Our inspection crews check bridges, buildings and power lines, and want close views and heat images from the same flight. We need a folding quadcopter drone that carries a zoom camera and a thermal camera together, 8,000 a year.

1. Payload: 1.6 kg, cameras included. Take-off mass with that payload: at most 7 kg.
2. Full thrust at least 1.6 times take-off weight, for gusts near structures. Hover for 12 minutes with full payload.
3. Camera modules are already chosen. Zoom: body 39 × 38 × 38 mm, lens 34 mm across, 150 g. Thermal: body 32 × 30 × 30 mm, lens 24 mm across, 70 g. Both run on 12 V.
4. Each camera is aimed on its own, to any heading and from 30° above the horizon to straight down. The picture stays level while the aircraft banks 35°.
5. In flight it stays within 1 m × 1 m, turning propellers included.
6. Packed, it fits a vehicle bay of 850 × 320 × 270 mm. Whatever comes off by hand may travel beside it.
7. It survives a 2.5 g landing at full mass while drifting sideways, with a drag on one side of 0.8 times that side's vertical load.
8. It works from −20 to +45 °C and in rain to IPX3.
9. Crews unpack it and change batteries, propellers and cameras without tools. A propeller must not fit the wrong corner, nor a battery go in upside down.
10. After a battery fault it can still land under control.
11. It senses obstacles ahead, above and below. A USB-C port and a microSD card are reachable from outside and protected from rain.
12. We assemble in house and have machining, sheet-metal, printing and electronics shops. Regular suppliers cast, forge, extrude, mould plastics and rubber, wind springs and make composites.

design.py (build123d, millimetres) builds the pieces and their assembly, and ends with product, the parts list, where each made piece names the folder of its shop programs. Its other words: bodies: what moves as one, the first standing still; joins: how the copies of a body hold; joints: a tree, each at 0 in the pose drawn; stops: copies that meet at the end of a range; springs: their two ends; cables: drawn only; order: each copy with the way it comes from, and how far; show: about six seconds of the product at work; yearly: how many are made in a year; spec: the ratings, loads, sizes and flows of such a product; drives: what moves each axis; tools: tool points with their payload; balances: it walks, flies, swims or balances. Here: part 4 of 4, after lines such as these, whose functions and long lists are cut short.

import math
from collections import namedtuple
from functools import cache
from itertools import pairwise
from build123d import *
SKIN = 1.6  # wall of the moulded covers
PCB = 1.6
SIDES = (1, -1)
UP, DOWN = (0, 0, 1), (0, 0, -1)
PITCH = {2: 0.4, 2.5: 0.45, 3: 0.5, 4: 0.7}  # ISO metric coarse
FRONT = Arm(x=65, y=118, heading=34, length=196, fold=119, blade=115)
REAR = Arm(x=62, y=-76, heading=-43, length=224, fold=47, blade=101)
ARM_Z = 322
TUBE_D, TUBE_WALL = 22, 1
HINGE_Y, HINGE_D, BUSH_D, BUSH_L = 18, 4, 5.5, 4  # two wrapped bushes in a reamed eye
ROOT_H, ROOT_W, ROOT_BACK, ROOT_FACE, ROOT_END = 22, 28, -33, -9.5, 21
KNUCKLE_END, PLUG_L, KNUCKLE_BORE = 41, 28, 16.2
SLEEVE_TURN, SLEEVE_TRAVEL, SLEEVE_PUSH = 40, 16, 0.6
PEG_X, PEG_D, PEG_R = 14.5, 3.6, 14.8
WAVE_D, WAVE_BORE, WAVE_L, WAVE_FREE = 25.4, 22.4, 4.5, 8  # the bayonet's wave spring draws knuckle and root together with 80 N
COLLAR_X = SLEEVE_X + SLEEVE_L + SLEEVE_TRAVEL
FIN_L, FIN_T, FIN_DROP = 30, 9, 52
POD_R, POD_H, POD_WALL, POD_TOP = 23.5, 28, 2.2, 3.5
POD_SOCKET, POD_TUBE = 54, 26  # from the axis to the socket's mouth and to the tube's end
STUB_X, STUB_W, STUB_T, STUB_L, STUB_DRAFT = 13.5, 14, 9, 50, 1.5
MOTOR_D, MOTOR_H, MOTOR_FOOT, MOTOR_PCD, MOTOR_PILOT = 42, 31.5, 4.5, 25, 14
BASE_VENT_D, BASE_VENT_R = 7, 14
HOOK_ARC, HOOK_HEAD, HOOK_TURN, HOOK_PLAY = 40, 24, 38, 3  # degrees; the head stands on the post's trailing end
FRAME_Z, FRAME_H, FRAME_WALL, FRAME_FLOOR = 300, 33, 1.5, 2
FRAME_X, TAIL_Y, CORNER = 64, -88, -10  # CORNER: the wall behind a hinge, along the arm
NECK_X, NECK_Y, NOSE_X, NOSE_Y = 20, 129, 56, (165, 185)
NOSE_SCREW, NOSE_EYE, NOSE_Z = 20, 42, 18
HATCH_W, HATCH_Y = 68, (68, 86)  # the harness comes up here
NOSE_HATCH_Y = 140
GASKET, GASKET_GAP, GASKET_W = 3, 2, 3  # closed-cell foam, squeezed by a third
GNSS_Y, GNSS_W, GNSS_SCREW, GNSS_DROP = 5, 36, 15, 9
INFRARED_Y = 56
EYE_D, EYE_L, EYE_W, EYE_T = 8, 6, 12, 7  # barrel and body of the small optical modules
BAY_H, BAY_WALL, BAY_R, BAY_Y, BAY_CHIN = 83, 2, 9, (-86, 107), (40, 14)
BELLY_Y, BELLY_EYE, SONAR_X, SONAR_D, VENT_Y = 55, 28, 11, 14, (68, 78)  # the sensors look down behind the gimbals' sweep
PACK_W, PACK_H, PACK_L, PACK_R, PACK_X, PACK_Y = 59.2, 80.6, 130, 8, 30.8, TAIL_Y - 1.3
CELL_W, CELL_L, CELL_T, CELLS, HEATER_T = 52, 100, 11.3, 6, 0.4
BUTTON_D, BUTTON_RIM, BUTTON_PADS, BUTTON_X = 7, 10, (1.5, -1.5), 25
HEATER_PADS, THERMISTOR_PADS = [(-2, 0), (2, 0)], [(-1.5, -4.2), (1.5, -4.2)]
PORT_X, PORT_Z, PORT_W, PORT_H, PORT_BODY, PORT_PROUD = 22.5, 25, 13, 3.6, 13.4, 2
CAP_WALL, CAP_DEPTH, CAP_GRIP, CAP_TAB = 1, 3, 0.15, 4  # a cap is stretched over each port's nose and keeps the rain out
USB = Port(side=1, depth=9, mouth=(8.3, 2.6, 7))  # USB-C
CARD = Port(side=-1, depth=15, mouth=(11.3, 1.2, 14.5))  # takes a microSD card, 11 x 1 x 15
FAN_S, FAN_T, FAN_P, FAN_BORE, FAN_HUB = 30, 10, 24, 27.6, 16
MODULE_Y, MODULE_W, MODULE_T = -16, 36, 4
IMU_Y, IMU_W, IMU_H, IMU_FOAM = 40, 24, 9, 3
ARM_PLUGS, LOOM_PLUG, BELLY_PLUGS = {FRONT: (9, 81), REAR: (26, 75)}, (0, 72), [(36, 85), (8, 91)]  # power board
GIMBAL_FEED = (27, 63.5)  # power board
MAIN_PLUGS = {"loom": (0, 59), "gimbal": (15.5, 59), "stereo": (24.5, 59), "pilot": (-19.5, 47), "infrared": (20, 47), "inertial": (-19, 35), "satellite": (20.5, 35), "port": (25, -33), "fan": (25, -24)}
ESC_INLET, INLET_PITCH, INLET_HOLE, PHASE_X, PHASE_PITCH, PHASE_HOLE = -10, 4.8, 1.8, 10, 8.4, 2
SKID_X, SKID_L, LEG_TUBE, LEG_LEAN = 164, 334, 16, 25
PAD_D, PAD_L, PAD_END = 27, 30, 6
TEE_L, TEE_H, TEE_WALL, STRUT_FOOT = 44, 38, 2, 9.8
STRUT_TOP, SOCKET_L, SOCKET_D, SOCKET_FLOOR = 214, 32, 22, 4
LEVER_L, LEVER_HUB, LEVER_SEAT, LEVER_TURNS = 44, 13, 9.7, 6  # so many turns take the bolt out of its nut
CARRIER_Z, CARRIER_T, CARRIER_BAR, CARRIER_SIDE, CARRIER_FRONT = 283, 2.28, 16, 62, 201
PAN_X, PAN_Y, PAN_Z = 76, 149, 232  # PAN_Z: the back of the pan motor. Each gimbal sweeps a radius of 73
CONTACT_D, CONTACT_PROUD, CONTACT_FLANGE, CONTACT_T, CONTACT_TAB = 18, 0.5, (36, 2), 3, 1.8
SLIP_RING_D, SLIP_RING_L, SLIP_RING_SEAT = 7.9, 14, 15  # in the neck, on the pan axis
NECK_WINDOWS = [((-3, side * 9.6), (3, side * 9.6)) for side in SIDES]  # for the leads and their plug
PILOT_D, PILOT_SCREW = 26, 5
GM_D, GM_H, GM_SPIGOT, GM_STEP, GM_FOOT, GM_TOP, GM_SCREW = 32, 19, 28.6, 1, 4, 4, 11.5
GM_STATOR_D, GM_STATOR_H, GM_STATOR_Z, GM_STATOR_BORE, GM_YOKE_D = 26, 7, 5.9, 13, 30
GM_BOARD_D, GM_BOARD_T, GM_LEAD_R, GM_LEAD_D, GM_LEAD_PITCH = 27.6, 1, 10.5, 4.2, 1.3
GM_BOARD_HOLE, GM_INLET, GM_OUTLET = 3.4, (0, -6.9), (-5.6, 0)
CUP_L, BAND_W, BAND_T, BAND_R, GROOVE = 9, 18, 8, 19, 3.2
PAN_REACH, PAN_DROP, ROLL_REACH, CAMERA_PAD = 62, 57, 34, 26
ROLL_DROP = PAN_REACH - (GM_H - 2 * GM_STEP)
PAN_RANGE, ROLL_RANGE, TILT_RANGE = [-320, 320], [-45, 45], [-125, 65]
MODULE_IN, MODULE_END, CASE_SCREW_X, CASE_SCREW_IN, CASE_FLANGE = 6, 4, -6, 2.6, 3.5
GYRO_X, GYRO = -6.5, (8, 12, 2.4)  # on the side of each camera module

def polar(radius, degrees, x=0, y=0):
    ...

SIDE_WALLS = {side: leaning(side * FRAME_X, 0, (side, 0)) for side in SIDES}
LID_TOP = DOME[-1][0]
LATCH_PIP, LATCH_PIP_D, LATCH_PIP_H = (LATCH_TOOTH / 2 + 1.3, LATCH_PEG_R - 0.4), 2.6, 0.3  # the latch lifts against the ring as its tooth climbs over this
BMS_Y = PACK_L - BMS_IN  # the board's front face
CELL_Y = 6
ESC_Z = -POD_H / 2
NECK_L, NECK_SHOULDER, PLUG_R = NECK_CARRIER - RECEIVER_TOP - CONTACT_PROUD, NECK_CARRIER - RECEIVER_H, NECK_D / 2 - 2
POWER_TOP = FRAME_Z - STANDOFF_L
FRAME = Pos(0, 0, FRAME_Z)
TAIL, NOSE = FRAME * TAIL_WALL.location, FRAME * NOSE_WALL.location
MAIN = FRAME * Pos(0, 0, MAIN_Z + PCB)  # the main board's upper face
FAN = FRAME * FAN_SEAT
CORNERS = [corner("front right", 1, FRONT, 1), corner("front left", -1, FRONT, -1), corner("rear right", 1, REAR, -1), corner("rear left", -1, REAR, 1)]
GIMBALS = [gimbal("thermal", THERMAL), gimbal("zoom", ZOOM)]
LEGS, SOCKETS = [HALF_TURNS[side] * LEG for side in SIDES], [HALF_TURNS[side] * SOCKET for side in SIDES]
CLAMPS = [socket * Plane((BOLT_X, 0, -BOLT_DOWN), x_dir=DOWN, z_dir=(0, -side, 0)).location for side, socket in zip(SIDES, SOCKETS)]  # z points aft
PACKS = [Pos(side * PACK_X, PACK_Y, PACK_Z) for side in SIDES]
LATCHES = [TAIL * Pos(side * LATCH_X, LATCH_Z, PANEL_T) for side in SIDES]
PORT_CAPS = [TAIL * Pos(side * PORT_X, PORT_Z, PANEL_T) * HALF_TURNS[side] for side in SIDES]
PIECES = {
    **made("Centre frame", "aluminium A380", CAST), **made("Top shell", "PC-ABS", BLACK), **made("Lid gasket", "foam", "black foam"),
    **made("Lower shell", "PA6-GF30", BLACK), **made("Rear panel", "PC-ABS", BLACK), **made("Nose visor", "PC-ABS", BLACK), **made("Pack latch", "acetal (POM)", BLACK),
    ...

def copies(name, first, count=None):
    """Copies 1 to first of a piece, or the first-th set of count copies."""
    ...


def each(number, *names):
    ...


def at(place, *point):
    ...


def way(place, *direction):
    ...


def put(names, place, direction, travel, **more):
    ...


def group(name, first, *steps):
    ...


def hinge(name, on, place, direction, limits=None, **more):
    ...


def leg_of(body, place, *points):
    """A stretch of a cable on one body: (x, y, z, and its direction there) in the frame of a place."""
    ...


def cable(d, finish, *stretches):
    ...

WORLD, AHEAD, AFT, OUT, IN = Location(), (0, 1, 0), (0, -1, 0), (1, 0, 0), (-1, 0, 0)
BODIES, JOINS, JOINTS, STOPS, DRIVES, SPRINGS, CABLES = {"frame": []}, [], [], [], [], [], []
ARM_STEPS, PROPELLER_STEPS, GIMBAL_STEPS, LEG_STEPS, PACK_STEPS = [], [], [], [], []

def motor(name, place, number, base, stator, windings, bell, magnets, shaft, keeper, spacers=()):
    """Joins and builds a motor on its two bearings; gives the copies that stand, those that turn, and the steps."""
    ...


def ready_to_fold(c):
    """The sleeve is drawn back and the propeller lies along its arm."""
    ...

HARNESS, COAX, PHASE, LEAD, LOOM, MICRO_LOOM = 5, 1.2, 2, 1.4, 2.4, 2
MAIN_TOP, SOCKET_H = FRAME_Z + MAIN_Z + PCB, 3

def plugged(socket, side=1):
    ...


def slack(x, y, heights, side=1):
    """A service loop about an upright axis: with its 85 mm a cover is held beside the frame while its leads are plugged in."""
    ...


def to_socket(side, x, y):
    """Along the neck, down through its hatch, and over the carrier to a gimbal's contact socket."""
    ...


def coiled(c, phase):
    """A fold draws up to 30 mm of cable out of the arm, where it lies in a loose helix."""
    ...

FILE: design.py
for k, c in enumerate(CORNERS, 1):
    arm, rotor, lock, front = c.name + " arm", c.name + " rotor", c.name + " sleeve", c.arm is FRONT
    tube, collar = each(k, "Front tube", "Antenna fin") if front else each(k - 2, "Rear tube", "Stop ring")
    propeller, mount = each(1 if front else 2, *[f"{part} {'CCW' if c.hand > 0 else 'CW'}" for part in ("Propeller", "Propeller mount")])
    bushes, stacks, dowels = copies("Hinge bush", k, 2), copies("Hinge spring", k, 2), copies("Tube pin", k, 4)
    root, knuckle_copy, pin, stop, sleeve_copy, liner, pod, cover, lens, antenna, controller, clip, wave, spring = each(
        k, "Arm root", "Knuckle", "Hinge pin", "Stop pin", "Sleeve", "Lead sleeving", "Motor pod", "Pod cover", "Lamp lens", "Radio antenna", "Speed controller", "Shaft clip", "Sleeve spring", "Propeller spring")
    standing, turning, steps = motor(c.name, c.motor, k, *each(k, "Motor base", "Stator", "Windings", "Motor bell", "Magnet ring", "Motor shaft"), put(clip, c.motor, IN, 8), each(k, "Bearing spacer"))
    fin = each(k, "Traffic antenna") if front else []
    BODIES[arm] = [knuckle_copy, *bushes, *stacks, tube, *dowels, wave, collar, *fin, liner, pod, cover, lens, antenna, controller, *standing, *copies("Motor screw", k, 4), *copies("Pod screw", k, 2)]
    BODIES[lock] = [sleeve_copy]
    BODIES[rotor] = [*turning, clip, mount, spring, propeller, *copies("Mount screw", k, 2)]
    JOINS += [[pin, root, "press"], [stop, root, "press"], *[[copy, knuckle_copy, "press"] for copy in bushes], [tube, knuckle_copy, "glue"], [collar, tube, "glue"], [pod, tube, "glue"],
              [liner, pod, "glue"], [lens, cover, "glue"], [antenna, cover, "glue"], *[[strip, collar, "glue"] for strip in fin], [spring, f"Motor bell-{k}", "press"],
              *[[dowel, seat_copy, "press"] for dowel, seat_copy in zip(dowels, (knuckle_copy, knuckle_copy, pod, pod))]]
    JOINS.append([propeller, mount, "snap"])  # nothing bends: the hub is pressed down on its spring, turned, and rises with its lugs behind the hooks
    first = {**ready_to_fold(CORNERS[k + 1]), CORNERS[k + 1].name + " arm": REAR.fold} if front else {}  # the rear arm folds before the front one
    # The wave spring draws the sleeve's pockets against the root's pegs, and so the knuckle against the root. The sleeve rises over its crests as it is turned.
    JOINTS += [hinge(arm, "frame", c.hinge * Pos(0, HINGE_Y), UP, [0, c.arm.fold], after={**first, **ready_to_fold(c)}, holds_by=[sleeve_copy, root]),
               {"name": lock, "type": "turn-slide", "on": arm, "moves": lock, "at": at(c.level, PEG_X, 0, 0), "axis": way(c.level, *OUT),
                "range": {"slide": [-SLEEVE_PUSH, SLEEVE_TRAVEL], "turn": [-SLEEVE_TURN, 0]}, "after": {lock + ".slide": -SLEEVE_PUSH, lock + ".turn": -SLEEVE_TURN}, "holds_by": [sleeve_copy, root]},
               hinge(rotor, arm, c.motor, UP)]
    STOPS += [{"joint": arm, "at": 0, "between": [knuckle_copy, root]}, {"joint": arm, "at": c.arm.fold, "between": [knuckle_copy, stop]},
              {"joint": lock + ".slide", "at": SLEEVE_TRAVEL, "between": [sleeve_copy, collar]}, {"joint": lock + ".turn", "at": -SLEEVE_TURN, "between": [sleeve_copy, root]}]
    SPRINGS.append({"copy": wave, "from": [arm, at(c.level, KNUCKLE_END, 0, 0)], "to": [lock, at(c.level, KNUCKLE_END + WAVE_L, 0, 0)]})
    DRIVES.append({"joint": rotor, "by": each(k, "Stator", "Magnet ring"), "rated": 0.4, "peak": 0.7, "speed": 36000})
    ARM_STEPS += [*steps, group(c.name + " cover", cover, put(lens, c.pod, UP, 15), put(antenna, c.pod, UP, 60)),
                  group(c.name + " knuckle", knuckle_copy, put(bushes[0], c.level, UP, 10), put(bushes[1], c.level, DOWN, 10), put(stacks[0], c.level, UP, 5), put(stacks[1], c.level, DOWN, 5)),
                  *[group(c.name + " fin", collar, put(strip, c.level, IN, FIN_L)) for strip in fin],
                  group(arm, root, put(f"Grommet-{k}", c.level, OUT, 35), put(f"@{c.name} knuckle", c.level, OUT, 40), put([pin, stop], c.level, UP, 28), put(tube, c.level, OUT, 35),
                        put(dowels[0], c.level, UP, 8), put(dowels[1], c.level, DOWN, 8), put(wave, c.level, OUT, c.arm.length),
                        put(sleeve_copy, c.level, OUT, c.arm.length, turn={"at": at(c.level, PEG_X, 0, 0), "axis": way(c.level, *OUT), "angle": -SLEEVE_TURN}),
                        put(f"@{c.name} fin" if front else collar, c.level, OUT, c.arm.length),
                        put(pod, c.level, OUT, 35), put(dowels[2], c.level, UP, 8), put(dowels[3], c.level, DOWN, 8),
                        put(f"@{c.name} motor", c.level, UP, 12), put(copies("Motor screw", k, 4), c.level, DOWN, 35), put(liner, c.level, DOWN, 35), put(controller, c.level, DOWN, 10),
                        put(f"@{c.name} cover", c.level, DOWN, 10), put(copies("Pod screw", k, 2), c.level, DOWN, 20), put(mount, c.level, UP, 20),
                        put(copies("Mount screw", k, 2), c.level, UP, 15), put(spring, c.level, UP, 20)),
                  put("@" + arm, WORLD, UP, 60), put(copies("Root screw", k, 4), WORLD, UP, 35)]
    PROPELLER_STEPS.append(put(propeller, WORLD, UP, 20, turn={"at": at(c.motor, 0, 0, 0), "axis": UP, "angle": c.hand * HOOK_TURN}))

    side, (x, y) = c.side, ARM_PLUGS[c.arm]
    rise = leg_of("frame", WORLD, (side * x, y, POWER_TOP + 16, *UP), (side * x, y, FRAME_Z + 3, *UP))
    aft = [] if front else leg_of("frame", WORLD, (side * x, y - 23, ARM_Z + 6, *AFT), (side * x, -20, ARM_Z + 5, *AFT))
    through = lambda y, z: leg_of("frame", c.level, (ROOT_BACK - 1 - 13 * front, y, z, *OUT), (ROOT_FACE, y, z, *OUT)) + leg_of(arm, c.level, (ROOT_END + 2, y, z, *OUT))
    CABLES.append(cable(HARNESS, "black rubber", rise, aft, through(-0.8, 0), coiled(c, 180), leg_of(arm, c.pod, (4 - POD_TUBE, 0, -2, *OUT), (ESC_INLET, 0, ESC_Z + PCB + 1, 0.3, 0, -0.95))))
    start = leg_of("frame", MAIN, (side * MODULE_W / 2, MODULE_Y + 14 * (1 if front else -1), 2, side, 0, 0))
    along = leg_of("frame", WORLD, (side * 31, 40, ARM_Z + 4.5, *AHEAD)) if front else leg_of("frame", WORLD, (side * 27, -42, ARM_Z + 2, 0, -1, 0.3))
    CABLES.append(cable(COAX, "grey rubber", start, along, through(1.9, 1.9), coiled(c, 0),
                        leg_of(arm, c.pod, (4 - POD_TUBE, -3, 2, *OUT), (STUB_X + 2, 0, ESC_Z + 5, *DOWN), (STUB_X + 2, 0, ESC_Z - 4, *DOWN), (STUB_X + 1.4, 0, ESC_Z - 13, *DOWN))))
    for n, colour in zip((-1, 0, 1), ("red rubber", "yellow rubber", "black rubber")):
        CABLES.append(cable(PHASE, colour, leg_of(arm, c.motor, *[(*polar(1.4, 120 * n, BASE_VENT_R), z, *DOWN) for z in (MOTOR_FOOT + 1, -POD_TOP - 1)]),
                            leg_of(arm, c.pod, (PHASE_X, PHASE_PITCH * n, ESC_Z + PCB, *DOWN))))
    if front:
        CABLES.append(cable(COAX, "grey rubber", leg_of("frame", MAIN, (side * MODULE_W / 2, MODULE_Y + 8, 2, side, 0, 0)),
                            leg_of("frame", WORLD, *[(side * x, y, ARM_Z, *AHEAD) for x, y in ((26, 6), (50, 24), (26, 44))]), through(1.9, -1.9),  # its slack lies in the fuselage
                            leg_of(arm, c.level, (KNUCKLE_END + 8, 0, 0, *OUT), (COLLAR_X + 8, 0, 0, *OUT), (COLLAR_X + 17, 0, -TUBE_D / 2, *DOWN), (COLLAR_X + 17, 0, -21, *DOWN))))

for n, g in enumerate(GIMBALS, 1):
    names = [f"{g.name} {axis}" for axis in ("pan", "roll", "tilt")]
    case, cover, module = each(1, *[f"{g.name.title()} {part}" for part in ("case", "cover", "module")])
    neck_copy, plug, lock_copy, slip_fixed, slip_turning, gyro_copy = each(n, "Gimbal neck", "Contact plug", "Lock ring", "Slip ring case", "Slip ring rotor", "Camera gyro")
    carried = [[f"Pan arm-{n}", *copies("Bell screw", 2 * n - 1, 2)], [f"Roll arm-{n}", *copies("Bell screw", 2 * n, 2)], [case, *copies("Camera screw", n, 2)]]
    steps = []
    for i, (name, on, base, limits) in enumerate(zip(names, ["frame", *names], g.bases, (PAN_RANGE, ROLL_RANGE, TILT_RANGE))):
        m = 3 * n - 2 + i
        magnet, board = each(m, "Encoder magnet", "Gimbal board")
        standing, turning, building = motor(name, base, 4 + m, *each(m, "Gimbal motor base", "Gimbal stator", "Gimbal windings", "Gimbal bell", "Gimbal magnet ring", "Gimbal shaft"), put(magnet, base, DOWN, 8))
        BODIES[on] += [*standing, board, *copies("Base screw", m, 2)]
        BODIES[name] = [*turning, magnet, *carried[i]]
        JOINS += [[copy, f"Gimbal shaft-{m}", "glue"] for copy in (magnet, *copies("Bearing inner", 4 + m, 2))]  # the inner rings are bonded under a preload
        JOINTS.append(hinge(name, on, Pos(at(base, 0, 0, 0)), (UP, AHEAD, OUT)[i], limits))
        DRIVES.append({"joint": name, "by": each(m, "Gimbal stator", "Gimbal magnet ring"), "rated": 0.05, "peak": 0.1, "speed": 360})
        STOPS += [{"joint": name, "at": angle, "between": [carried[i][0], carried[i - 1][0]]} for angle in limits if i]
        GIMBAL_STEPS += building
        steps += [put(board, base, UP, 8), put(f"@{name} motor", base, UP, 8), put(copies("Base screw", m, 2), base, DOWN, 60 if i == 0 else 15), put(carried[i][0], base, UP, 8), put(carried[i][1:], base, UP, 15)]
    BODIES[names[0]].append(slip_turning)
    BODIES[names[2]] += [cover, module, gyro_copy, *copies("Case screw", n, 2)]
    JOINS += [[plug, neck_copy, "glue"], [f"Neck key-{n}", f"Gimbal receiver-{n}", "press"], [slip_fixed, neck_copy, "glue"], [slip_turning, f"Gimbal shaft-{3 * n - 2}", "glue"],
              [gyro_copy, module, "glue"], [module, case, "glue"]]
    GIMBAL_STEPS += [group(g.name + " camera", module, put(gyro_copy, g.camera, UP, 8)),
                     group(g.name + " gimbal", neck_copy, put(lock_copy, WORLD, DOWN, NECK_L), *steps, put(f"@{g.name} camera", g.camera, DOWN, 30), put(cover, g.camera, DOWN, 30),
                           put(copies("Case screw", n, 2), g.camera, DOWN, 30), put([slip_fixed, slip_turning], WORLD, UP, NECK_L + 5), put(plug, WORLD, UP, 8)),
                     put(f"@{g.name} gimbal", WORLD, DOWN, 120)]

    def in_arm(body, place, reach, drop):
        """From a bell, along the arm's groove, to the next motor's board."""
        y, x = -CUP_L / 2 - 0.6, reach + CUP_L / 2 + 0.9
        return leg_of(body, place, (0, 0, 0, *AFT), (5.2, y, 0, *OUT), (x - BAND_R, y + 0.6, 0, *OUT), (x - 0.6, y - BAND_R, 0, *AFT), (x, 12 - drop, 0, *AFT), (reach + GM_STEP + GM_BOARD_T, 7 - drop, 0, *IN))

    in_shaft = [leg_of(on, base, (0, 0, -GM_BOARD_T, *UP), (0, 0, 2, *UP)) for on, base in zip(["frame", *names], g.bases)]
    board_top, (_, window), module_side = GM_STEP + GM_BOARD_T, NECK_WINDOWS[0][0], g.sizes.width / 2 - MODULE_IN
    CABLES += [cable(MICRO_LOOM, "black rubber", leg_of("frame", g.neck, (0, -4, NECK_L - CONTACT_T, *DOWN), (0, -window, SLIP_RING_SEAT, *DOWN), (0, -window, board_top + 2, *DOWN))),
               cable(MICRO_LOOM, "black rubber", leg_of("frame", g.neck, (*GM_OUTLET, board_top, 0, 1, 0.6), (-2.6, window, CUP_L, *UP), (-2.6, 12, 26, *UP), (-1.3, 6, 32, *AFT),
                                                        (0, 0, 26, *DOWN), (0, 0, CUP_L - SKIN + SLIP_RING_L, *DOWN))),
               cable(MICRO_LOOM, "black rubber", leg_of(names[0], g.neck, (0, 0, CUP_L - SKIN - 2, *DOWN), (0, 0, -4, *DOWN)), in_arm(names[0], g.pan_arm, PAN_REACH, PAN_DROP)),
               cable(0.8, "black rubber", leg_of(names[2], g.camera, (0, 0, CAMERA_PAD - 1, *DOWN), (GYRO_X + GYRO[0] / 2, 0, module_side + GYRO[2] / 2, *IN))),
               cable(MICRO_LOOM, "black rubber", in_shaft[1], in_arm(names[1], g.roll_arm, ROLL_REACH, ROLL_DROP)),
               cable(MICRO_LOOM, "black rubber", in_shaft[2], leg_of(names[2], g.camera, (0, 0, CAMERA_PAD, *DOWN), (0, 0, module_side, *DOWN)))]
    CABLES += [cable(0.6, "red rubber", leg_of(on, base, (x, -GM_LEAD_R, 0, *UP), (x, -GM_LEAD_R, GM_STATOR_Z - 0.6, *UP)))
               for on, base in zip(["frame", *names], g.bases) for x in (-GM_LEAD_PITCH, 0, GM_LEAD_PITCH)]
    s = g.side
    CABLES += [cable(LEAD, "black rubber", plugged("gimbal", s), leg_of("frame", WORLD, (s * 15, 69, MAIN_TOP + 13, *AHEAD)), to_socket(s, 4, 5)),
               cable(LOOM, "red rubber", leg_of("frame", WORLD, (s * (GIMBAL_FEED[0] - 3), GIMBAL_FEED[1], POWER_TOP + 1.5, -s, 0, 0), (s * 17, 68, POWER_TOP + 14, 0, 0.3, 1), (s * 17.5, 80, FRAME_Z + 2, *UP)),
                     to_socket(s, 8.5, 1))]

for n, side in enumerate(SIDES, 1):
    hand = "right" if side > 0 else "left"
    socket, lever, bolt, washer, nut, key, strut_copy, tee, skid_copy = each(n, "Leg socket", "Leg lever", "Clamp bolt", "Clamp washer", "Clamp nut", "Key pin", "Strut", "Skid tee", "Skid")
    pads, leg, clamp = copies("Skid pad", n, 2), LEGS[n - 1], CLAMPS[n - 1]
    lock = hand + " leg lock"
    BODIES[lock], BODIES[hand + " leg"] = [lever, bolt], [strut_copy, tee, skid_copy, *pads]
    JOINS += [[bolt, lever, "glue"], [key, socket, "press"], [nut, socket, "glue"], [strut_copy, tee, "glue"], [skid_copy, tee, "glue"], *[[pad, skid_copy, "press"] for pad in pads]]
    JOINTS += [{**hinge(lock, "frame", clamp, UP, [0, 360 * LEVER_TURNS]), "type": "screw", "pitch": PITCH[4], "comes_out": True},
               {**hinge(hand + " leg", "frame", SOCKETS[n - 1], DOWN, [0, SOCKET_L + 2]), "type": "slide", "comes_out": True, "lifted": True, "after": {lock: 90}, "holds_by": [socket, strut_copy]}]
    LEG_STEPS += [group(hand + " lever", lever, put(bolt, clamp, UP, 45)),
                  group(hand + " socket", socket, put(key, leg, AHEAD, 26), put(nut, clamp, DOWN, 8), put(washer, clamp, UP, 8), put(f"@{hand} lever", clamp, UP, 25)),
                  put(f"@{hand} socket", WORLD, (side, 0, 0), 20), put(copies("Leg screw", n, 4), FRAME * SIDE_WALLS[side].location, UP, 15),
                  group(hand + " leg", tee, put(skid_copy, leg, AHEAD, SKID_L), put(strut_copy, leg, UP, TEE_H), put(pads[0], leg, AHEAD, PAD_L), put(pads[1], leg, AFT, PAD_L)),
                  put(f"@{hand} leg", leg, DOWN, SOCKET_L + 8)]

    pack, latch = hand + " pack", hand + " latch"
    (tray, lid), cushions, cells = copies("Pack case", n, 2), copies("Cell pad", n, 2), copies("Cell", n, CELLS)
    button, foil, board, plug, header, latch_copy, friction, cap, screw = each(n, "Power button", "Heater foil", "Pack board", "Pack plug", "Pack socket", "Pack latch", "Friction ring", "Latch washer", "Latch screw")
    stack = [*cells[:CELLS // 2], foil, *cells[CELLS // 2:]]
    BODIES[pack], BODIES[latch] = [tray, lid, *cushions, *stack, board, plug, button], [latch_copy]
    JOINS += [[lid, tray, "weld"], [button, tray, "glue"], [plug, board, "solder"], *[[cell_copy, board, "solder"] for cell_copy in cells], [header, "Power board-1", "solder"],
              *[[upper, lower, "glue"] for lower, upper in pairwise([tray, cushions[0], *stack, cushions[1]])]]
    JOINTS += [{**hinge(latch, "frame", LATCHES[n - 1], UP), "type": "turn-slide", "range": {"slide": [0, LATCH_PIP_H], "turn": sorted((0, -side * 90))}, "after": {latch + ".slide": LATCH_PIP_H},
                "holds_by": [friction, latch_copy]},
               {"name": pack, "type": "slide", "on": "frame", "moves": pack, "at": at(PACKS[n - 1], 0, PACK_L / 2, 0), "axis": AFT, "range": [0, PACK_L], "comes_out": True,
                "after": {latch + ".turn": -side * 90}, "holds_by": [latch_copy, lid]}]
    STOPS += [{"joint": pack, "at": 0, "between": [plug, header]}, *[{"joint": latch + ".turn", "at": angle, "between": [latch_copy, "Rear panel-1"]} for angle in (0, -side * 90)]]
    # The stack grows on the bare board from the lowest cell up, and each cell's tabs are soldered from above before the next is laid on.
    PACK_STEPS += [group(hand + " pack core", board, put(plug, WORLD, AHEAD, 10), *[put(layer, WORLD, UP, 75) for layer in stack]),
                   group(pack, tray, put(cushions[0], WORLD, UP, 45), put(f"@{hand} pack core", WORLD, UP, 45), put(cushions[1], WORLD, UP, 10), put(button, WORLD, UP, 45), put(lid, WORLD, UP, 50)),
                   put("@" + pack, WORLD, AFT, PACK_L + 15),
                   *[put(part, TAIL, UP, 15) for part in (latch_copy, friction, cap, screw)]]
    CABLES += [cable(d, "white rubber", leg_of(pack, PACKS[n - 1], (-lead_x * x, CELL_Y + CELL_L - 3, 0, *AHEAD), (-lead_x * x, CELL_Y + CELL_L + 1, 0, *AHEAD), (-x, BMS_Y - PCB, z, *AHEAD)))
               for d, lead_x, pads_of in ((1, 1, HEATER_PADS), (0.4, 2.5, THERMISTOR_PADS)) for x, z in pads_of]  # the leads of the heater and of its thermistor
    CABLES += [cable(0.8, "white rubber", leg_of(pack, PACKS[n - 1], (BUTTON_RIM / 2 - 0.2, SKIN + 1.5, z, *OUT), (BUTTON_X - 3, SKIN + 1.5, z, *OUT),
                                                  *[(CELL_W / 2 + 1, CELL_Y + y, z, *AHEAD) for y in (1, CELL_L + 1)], (BUTTON_X, BMS_Y - PCB, z, *AHEAD)))
               for z in BUTTON_PADS]

    s = side
    CABLES += [cable(LEAD, "black rubber", plugged("stereo", s), leg_of("frame", WORLD, (s * 21, 68, MAIN_TOP + 10, *AHEAD), (s * 6, 100, MAIN_TOP + 7, *AHEAD), (s * 8, 158, MAIN_TOP + 5, *AHEAD),
                                                                    (s * 22, NOSE_Y[0] + 6, FRAME_Z + NOSE_Z, s, 0, 0), (s * (NOSE_EYE - EYE_W / 2), NOSE_Y[1] - 5, FRAME_Z + NOSE_Z, s, 0.3, 0))),
               cable(LEAD, "black rubber", plugged("port", s), leg_of("frame", WORLD, (s * 22, -42, FRAME_Z + 22, *AFT), (s * PORT_X, TAIL_Y + 0.2 + (USB if s > 0 else CARD).depth, FRAME_Z + PORT_Z, *AFT)))]
    for x, loop_x, (u, v) in zip((BELLY_EYE, SONAR_X), (36, 12), BELLY_PLUGS):
        back = FRAME_Z - BAY_H + EYE_L + EYE_T
        CABLES.append(cable(LEAD, "black rubber", leg_of("frame", WORLD, (s * x, BELLY_Y, back, 0, 0.5, 1)), slack(loop_x, 72, (back + 8, back - 4), s),
                            leg_of("frame", WORLD, (s * (loop_x - 2), 66, back - 6, s * 0.5, 1, 0), (s * u, v - 7, back + 1, 0, 1, 1), (s * u, v, POWER_TOP - PCB - SOCKET_H, *UP))))

LID_ROOF = FRAME_Z + FRAME_H + GASKET_GAP + LID_TOP
CABLES += [cable(3, "black rubber", leg_of("frame", WORLD, (*LOOM_PLUG, POWER_TOP + SOCKET_H, *UP), (0, HATCH_Y[0] + 9, MAIN_TOP + 3, *UP), (0, HATCH_Y[0], MAIN_TOP + 13, *AFT),
                                           (*MAIN_PLUGS["loom"], MAIN_TOP + SOCKET_H, *DOWN))),
           cable(1, "red rubber", plugged("fan"), leg_of("frame", WORLD, (19, -36, MAIN_TOP + 8, -0.2, -1, 0), (18, -65, MAIN_TOP + 2, *AFT), (FAN_S / 2, TAIL_Y + FAN_T - 1, FRAME_Z + 6, -1, -0.5, 0))),
           cable(LEAD, "black rubber", plugged("satellite"), slack(10, 42, (MAIN_TOP + 16, MAIN_TOP + 23)), leg_of("frame", WORLD, (6, GNSS_Y + 13, LID_ROOF - GNSS_DROP - PCB, *UP))),
           cable(LEAD, "black rubber", plugged("infrared"), slack(10, 66, (MAIN_TOP + 17, MAIN_TOP + 24)), leg_of("frame", WORLD, (0, INFRARED_Y, LID_ROOF - EYE_L - EYE_T, *UP))),
           cable(LEAD, "black rubber", plugged("inertial"), leg_of("frame", WORLD, (-IMU_W / 2, IMU_Y - 5, MAIN_TOP + IMU_FOAM + IMU_H - 2, *OUT))),
           cable(LEAD, "black rubber", plugged("pilot"), leg_of("frame", WORLD, (-17, 57, MAIN_TOP + 15, *AHEAD), (0, 100, MAIN_TOP + 4, *AHEAD), (0, NOSE_HATCH_Y - 10, MAIN_TOP, *AHEAD),
                                                                (0, NOSE_HATCH_Y, FRAME_Z + 1, *DOWN), (0, NOSE_HATCH_Y + 14, CARRIER_Z - 8, 0, 1, -0.5), (0, CARRIER_FRONT - 9, CARRIER_Z - PILOT_D / 2 - 1, *AHEAD)))]

for name, cap, socket, place in zip(("USB cap", "card cap"), copies("Port cap", 2), ("USB port-1", "Card reader-1"), PORT_CAPS):
    BODIES[name] = [cap]
    JOINTS.append({**hinge(name, "frame", place, UP, [0, 2 * CAP_DEPTH]), "type": "slide", "loose": True, "holds_by": [cap, socket]})

BODIES["fan"] = ["Fan rotor-1"]
JOINTS.append(hinge("fan", "frame", FAN, UP))
DRIVES.append({"joint": "fan", "by": ["Fan frame-1", "Fan rotor-1"], "rated": 0.0003, "peak": 0.0006, "speed": 51000})
JOINS += [["Lid gasket-1", "Top shell-1", "glue"], ["Infrared sensor-1", "Top shell-1", "glue"], ["Processor module-1", "Main board-1", "solder"], ["Heat sink-1", "Processor module-1", "glue"],
          ["IMU foam-1", "Main board-1", "glue"], ["Inertial unit-1", "IMU foam-1", "glue"], ["USB port-1", "Rear panel-1", "glue"], ["Card reader-1", "Rear panel-1", "glue"],
          *[[copy, "Lower shell-1", "glue"] for copy in copies("Stereo camera", 2) + copies("Sonar", 2)], *[[copy, "Nose visor-1", "glue"] for copy in copies("Stereo camera", 2, 2)],
          ["Belly mesh-1", "Lower shell-1", "glue"], ["Fan mesh-1", "Rear panel-1", "glue"],
          ["Fan duct-1", "Heat sink-1", "glue"], *[[copy, other, "snap"] for copy in copies("Damper", 4) for other in ("Carrier-1", "Centre frame-1")]]

ORDER = [
    {"put": ["Centre frame-1"]}, put(copies("Standoff", 4), WORLD, DOWN, 10),
    group("power", "Power board-1", put(copies("Pack socket", 2), WORLD, UP, 10)), put("@power", WORLD, DOWN, 25), put(copies("Power screw", 4), WORLD, DOWN, 10),
    group("computer", "Main board-1", *[put(copy, WORLD, UP, 20) for copy in each(1, "Processor module", "Heat sink", "Fan duct", "IMU foam", "Inertial unit")]),
    put("@computer", WORLD, UP, 35), put(copies("Board screw", 4), WORLD, UP, 35),
    group("tail", "Rear panel-1", put("Fan mesh-1", TAIL, DOWN, 10), put(["Fan frame-1", "Fan rotor-1"], TAIL, DOWN, 10), put(copies("Fan screw", 2), TAIL, UP, 20), put(copies("Fan nut", 2), TAIL, DOWN, 8),
          put(["USB port-1", "Card reader-1"], TAIL, DOWN, 12), put(copies("Port cap", 2), TAIL, UP, 8)), put("@tail", TAIL, UP, 25),
    *ARM_STEPS,
    group("belly", "Lower shell-1", put("Belly mesh-1", WORLD, UP, BAY_H), put(copies("Stereo camera", 2) + copies("Sonar", 2), WORLD, UP, BAY_H)), put("@belly", WORLD, DOWN, BAY_H), put(copies("Shell screw", 4), WORLD, DOWN, 12),
    group("carrier", "Carrier-1", put(copies("Gimbal receiver", 2), WORLD, DOWN, 10), put(copies("Neck key", 2), WORLD, AHEAD, 10), put(copies("Contact socket", 2), WORLD, UP, 10),
          put(copies("Receiver screw", 6), WORLD, UP, 10),
          put("Pilot camera-1", WORLD, DOWN, 10), put(copies("Pilot screw", 2), WORLD, UP, 10), put(copies("Damper", 4), WORLD, UP, 10)), put("@carrier", WORLD, DOWN, 100),
    put(copies("Tether spacer", 3), WORLD, DOWN, 25), put(copies("Tether washer", 3), WORLD, DOWN, 10), put(copies("Tether bolt", 3), WORLD, DOWN, 35),
    group("nose", "Nose visor-1", put(copies("Stereo camera", 2, 2), NOSE, DOWN, 10)), put("@nose", NOSE, UP, 15), put(copies("Visor screw", 2), NOSE, UP, 12),
    group("lid", "Top shell-1", put("Infrared sensor-1", WORLD, DOWN, 30), put("Satellite module-1", WORLD, DOWN, 30), put(copies("Satellite screw", 2), WORLD, DOWN, 30), put("Lid gasket-1", WORLD, DOWN, 8)),
    put("@lid", WORLD, UP, 50), put(copies("Lid screw", 8), WORLD, UP, 15),
    *LEG_STEPS, *GIMBAL_STEPS, *PACK_STEPS, *PROPELLER_STEPS]


def spin(turns):
    return {c.name + " rotor": c.hand * 360 * turns for c in CORNERS}


def aim(pans, roll, tilt):
    return {f"{g.name} {axis}": angle for g, pan in zip(GIMBALS, pans) for axis, angle in (("pan", pan), ("roll", roll), ("tilt", tilt))}


def sleeves(motion, value):
    return {f"{c.name} sleeve.{motion}": value for c in CORNERS}


def folds(corners, share):
    return {c.name + " arm": share * c.arm.fold for c in corners}


product = {
    "name": "Folding inspection quadcopter with zoom and thermal cameras",
    "yearly": 8000,
    "pieces": PIECES, "bodies": BODIES, "joins": JOINS, "joints": JOINTS, "stops": STOPS, "drives": DRIVES, "springs": SPRINGS, "cables": CABLES, "order": ORDER,
    "tools": [{"on": "Carrier-1", "at": [0, PAN_Y, CARRIER_Z], "payload_kg": 1.6}],  # the two cameras count toward it
    "balances": True,
    "show": [
        {"move": sleeves("slide", -SLEEVE_PUSH), "seconds": 0.1},
        {"move": {**sleeves("turn", -SLEEVE_TURN), **{c.name + " rotor": c.side * (c.arm.heading - c.arm.blade) for c in CORNERS}}, "seconds": 0.3},
        {"move": sleeves("slide", SLEEVE_TRAVEL), "seconds": 0.2}, {"move": folds(CORNERS[2:], 1), "seconds": 0.4}, {"move": folds(CORNERS[:2], 1), "seconds": 0.7},
        {"move": folds(CORNERS[:2], 0), "seconds": 0.7}, {"move": folds(CORNERS[2:], 0), "seconds": 0.4},
        {"move": sleeves("slide", -SLEEVE_PUSH), "seconds": 0.2}, {"move": sleeves("turn", 0), "seconds": 0.2}, {"move": sleeves("slide", 0), "seconds": 0.1},
        {"move": {**spin(3), **aim((-90, 90), 25, -75), "fan": 720}, "seconds": 1.2, "steady": True},
        {"move": {**spin(8), **aim((45, 45), -25, 20), "fan": 1800}, "seconds": 1.4, "steady": True},
        {"move": {**spin(12), **aim((0, 0), 0, 0), "fan": 2880}, "seconds": 1, "steady": True}],
    # Loads: full thrust at each rotor, and a landing at 2.5 g with the greatest take-off mass, drifting so that the right skid drags outward.
    "spec": {"size": [None, None, 378], "grams": 5300, "volts": 22.8, "hot": dict.fromkeys(copies("Heater foil", 2), 25),
             "loads": [{"on": f"Motor pod-{k}", "newtons": 27, "way": UP, "at": at(c.motor, 0, 0, 0)} for k, c in enumerate(CORNERS, 1)] +
                      [{"on": f"Skid tee-{n}", "newtons": 75, "way": UP, "at": at(leg, 0, 0, 0)} for n, leg in enumerate(LEGS, 1)] +
                      [{"on": "Skid tee-1", "newtons": 96, "way": (0.625, 0, 0.781), "at": at(LEGS[0], 0, 0, 0)}]},
}
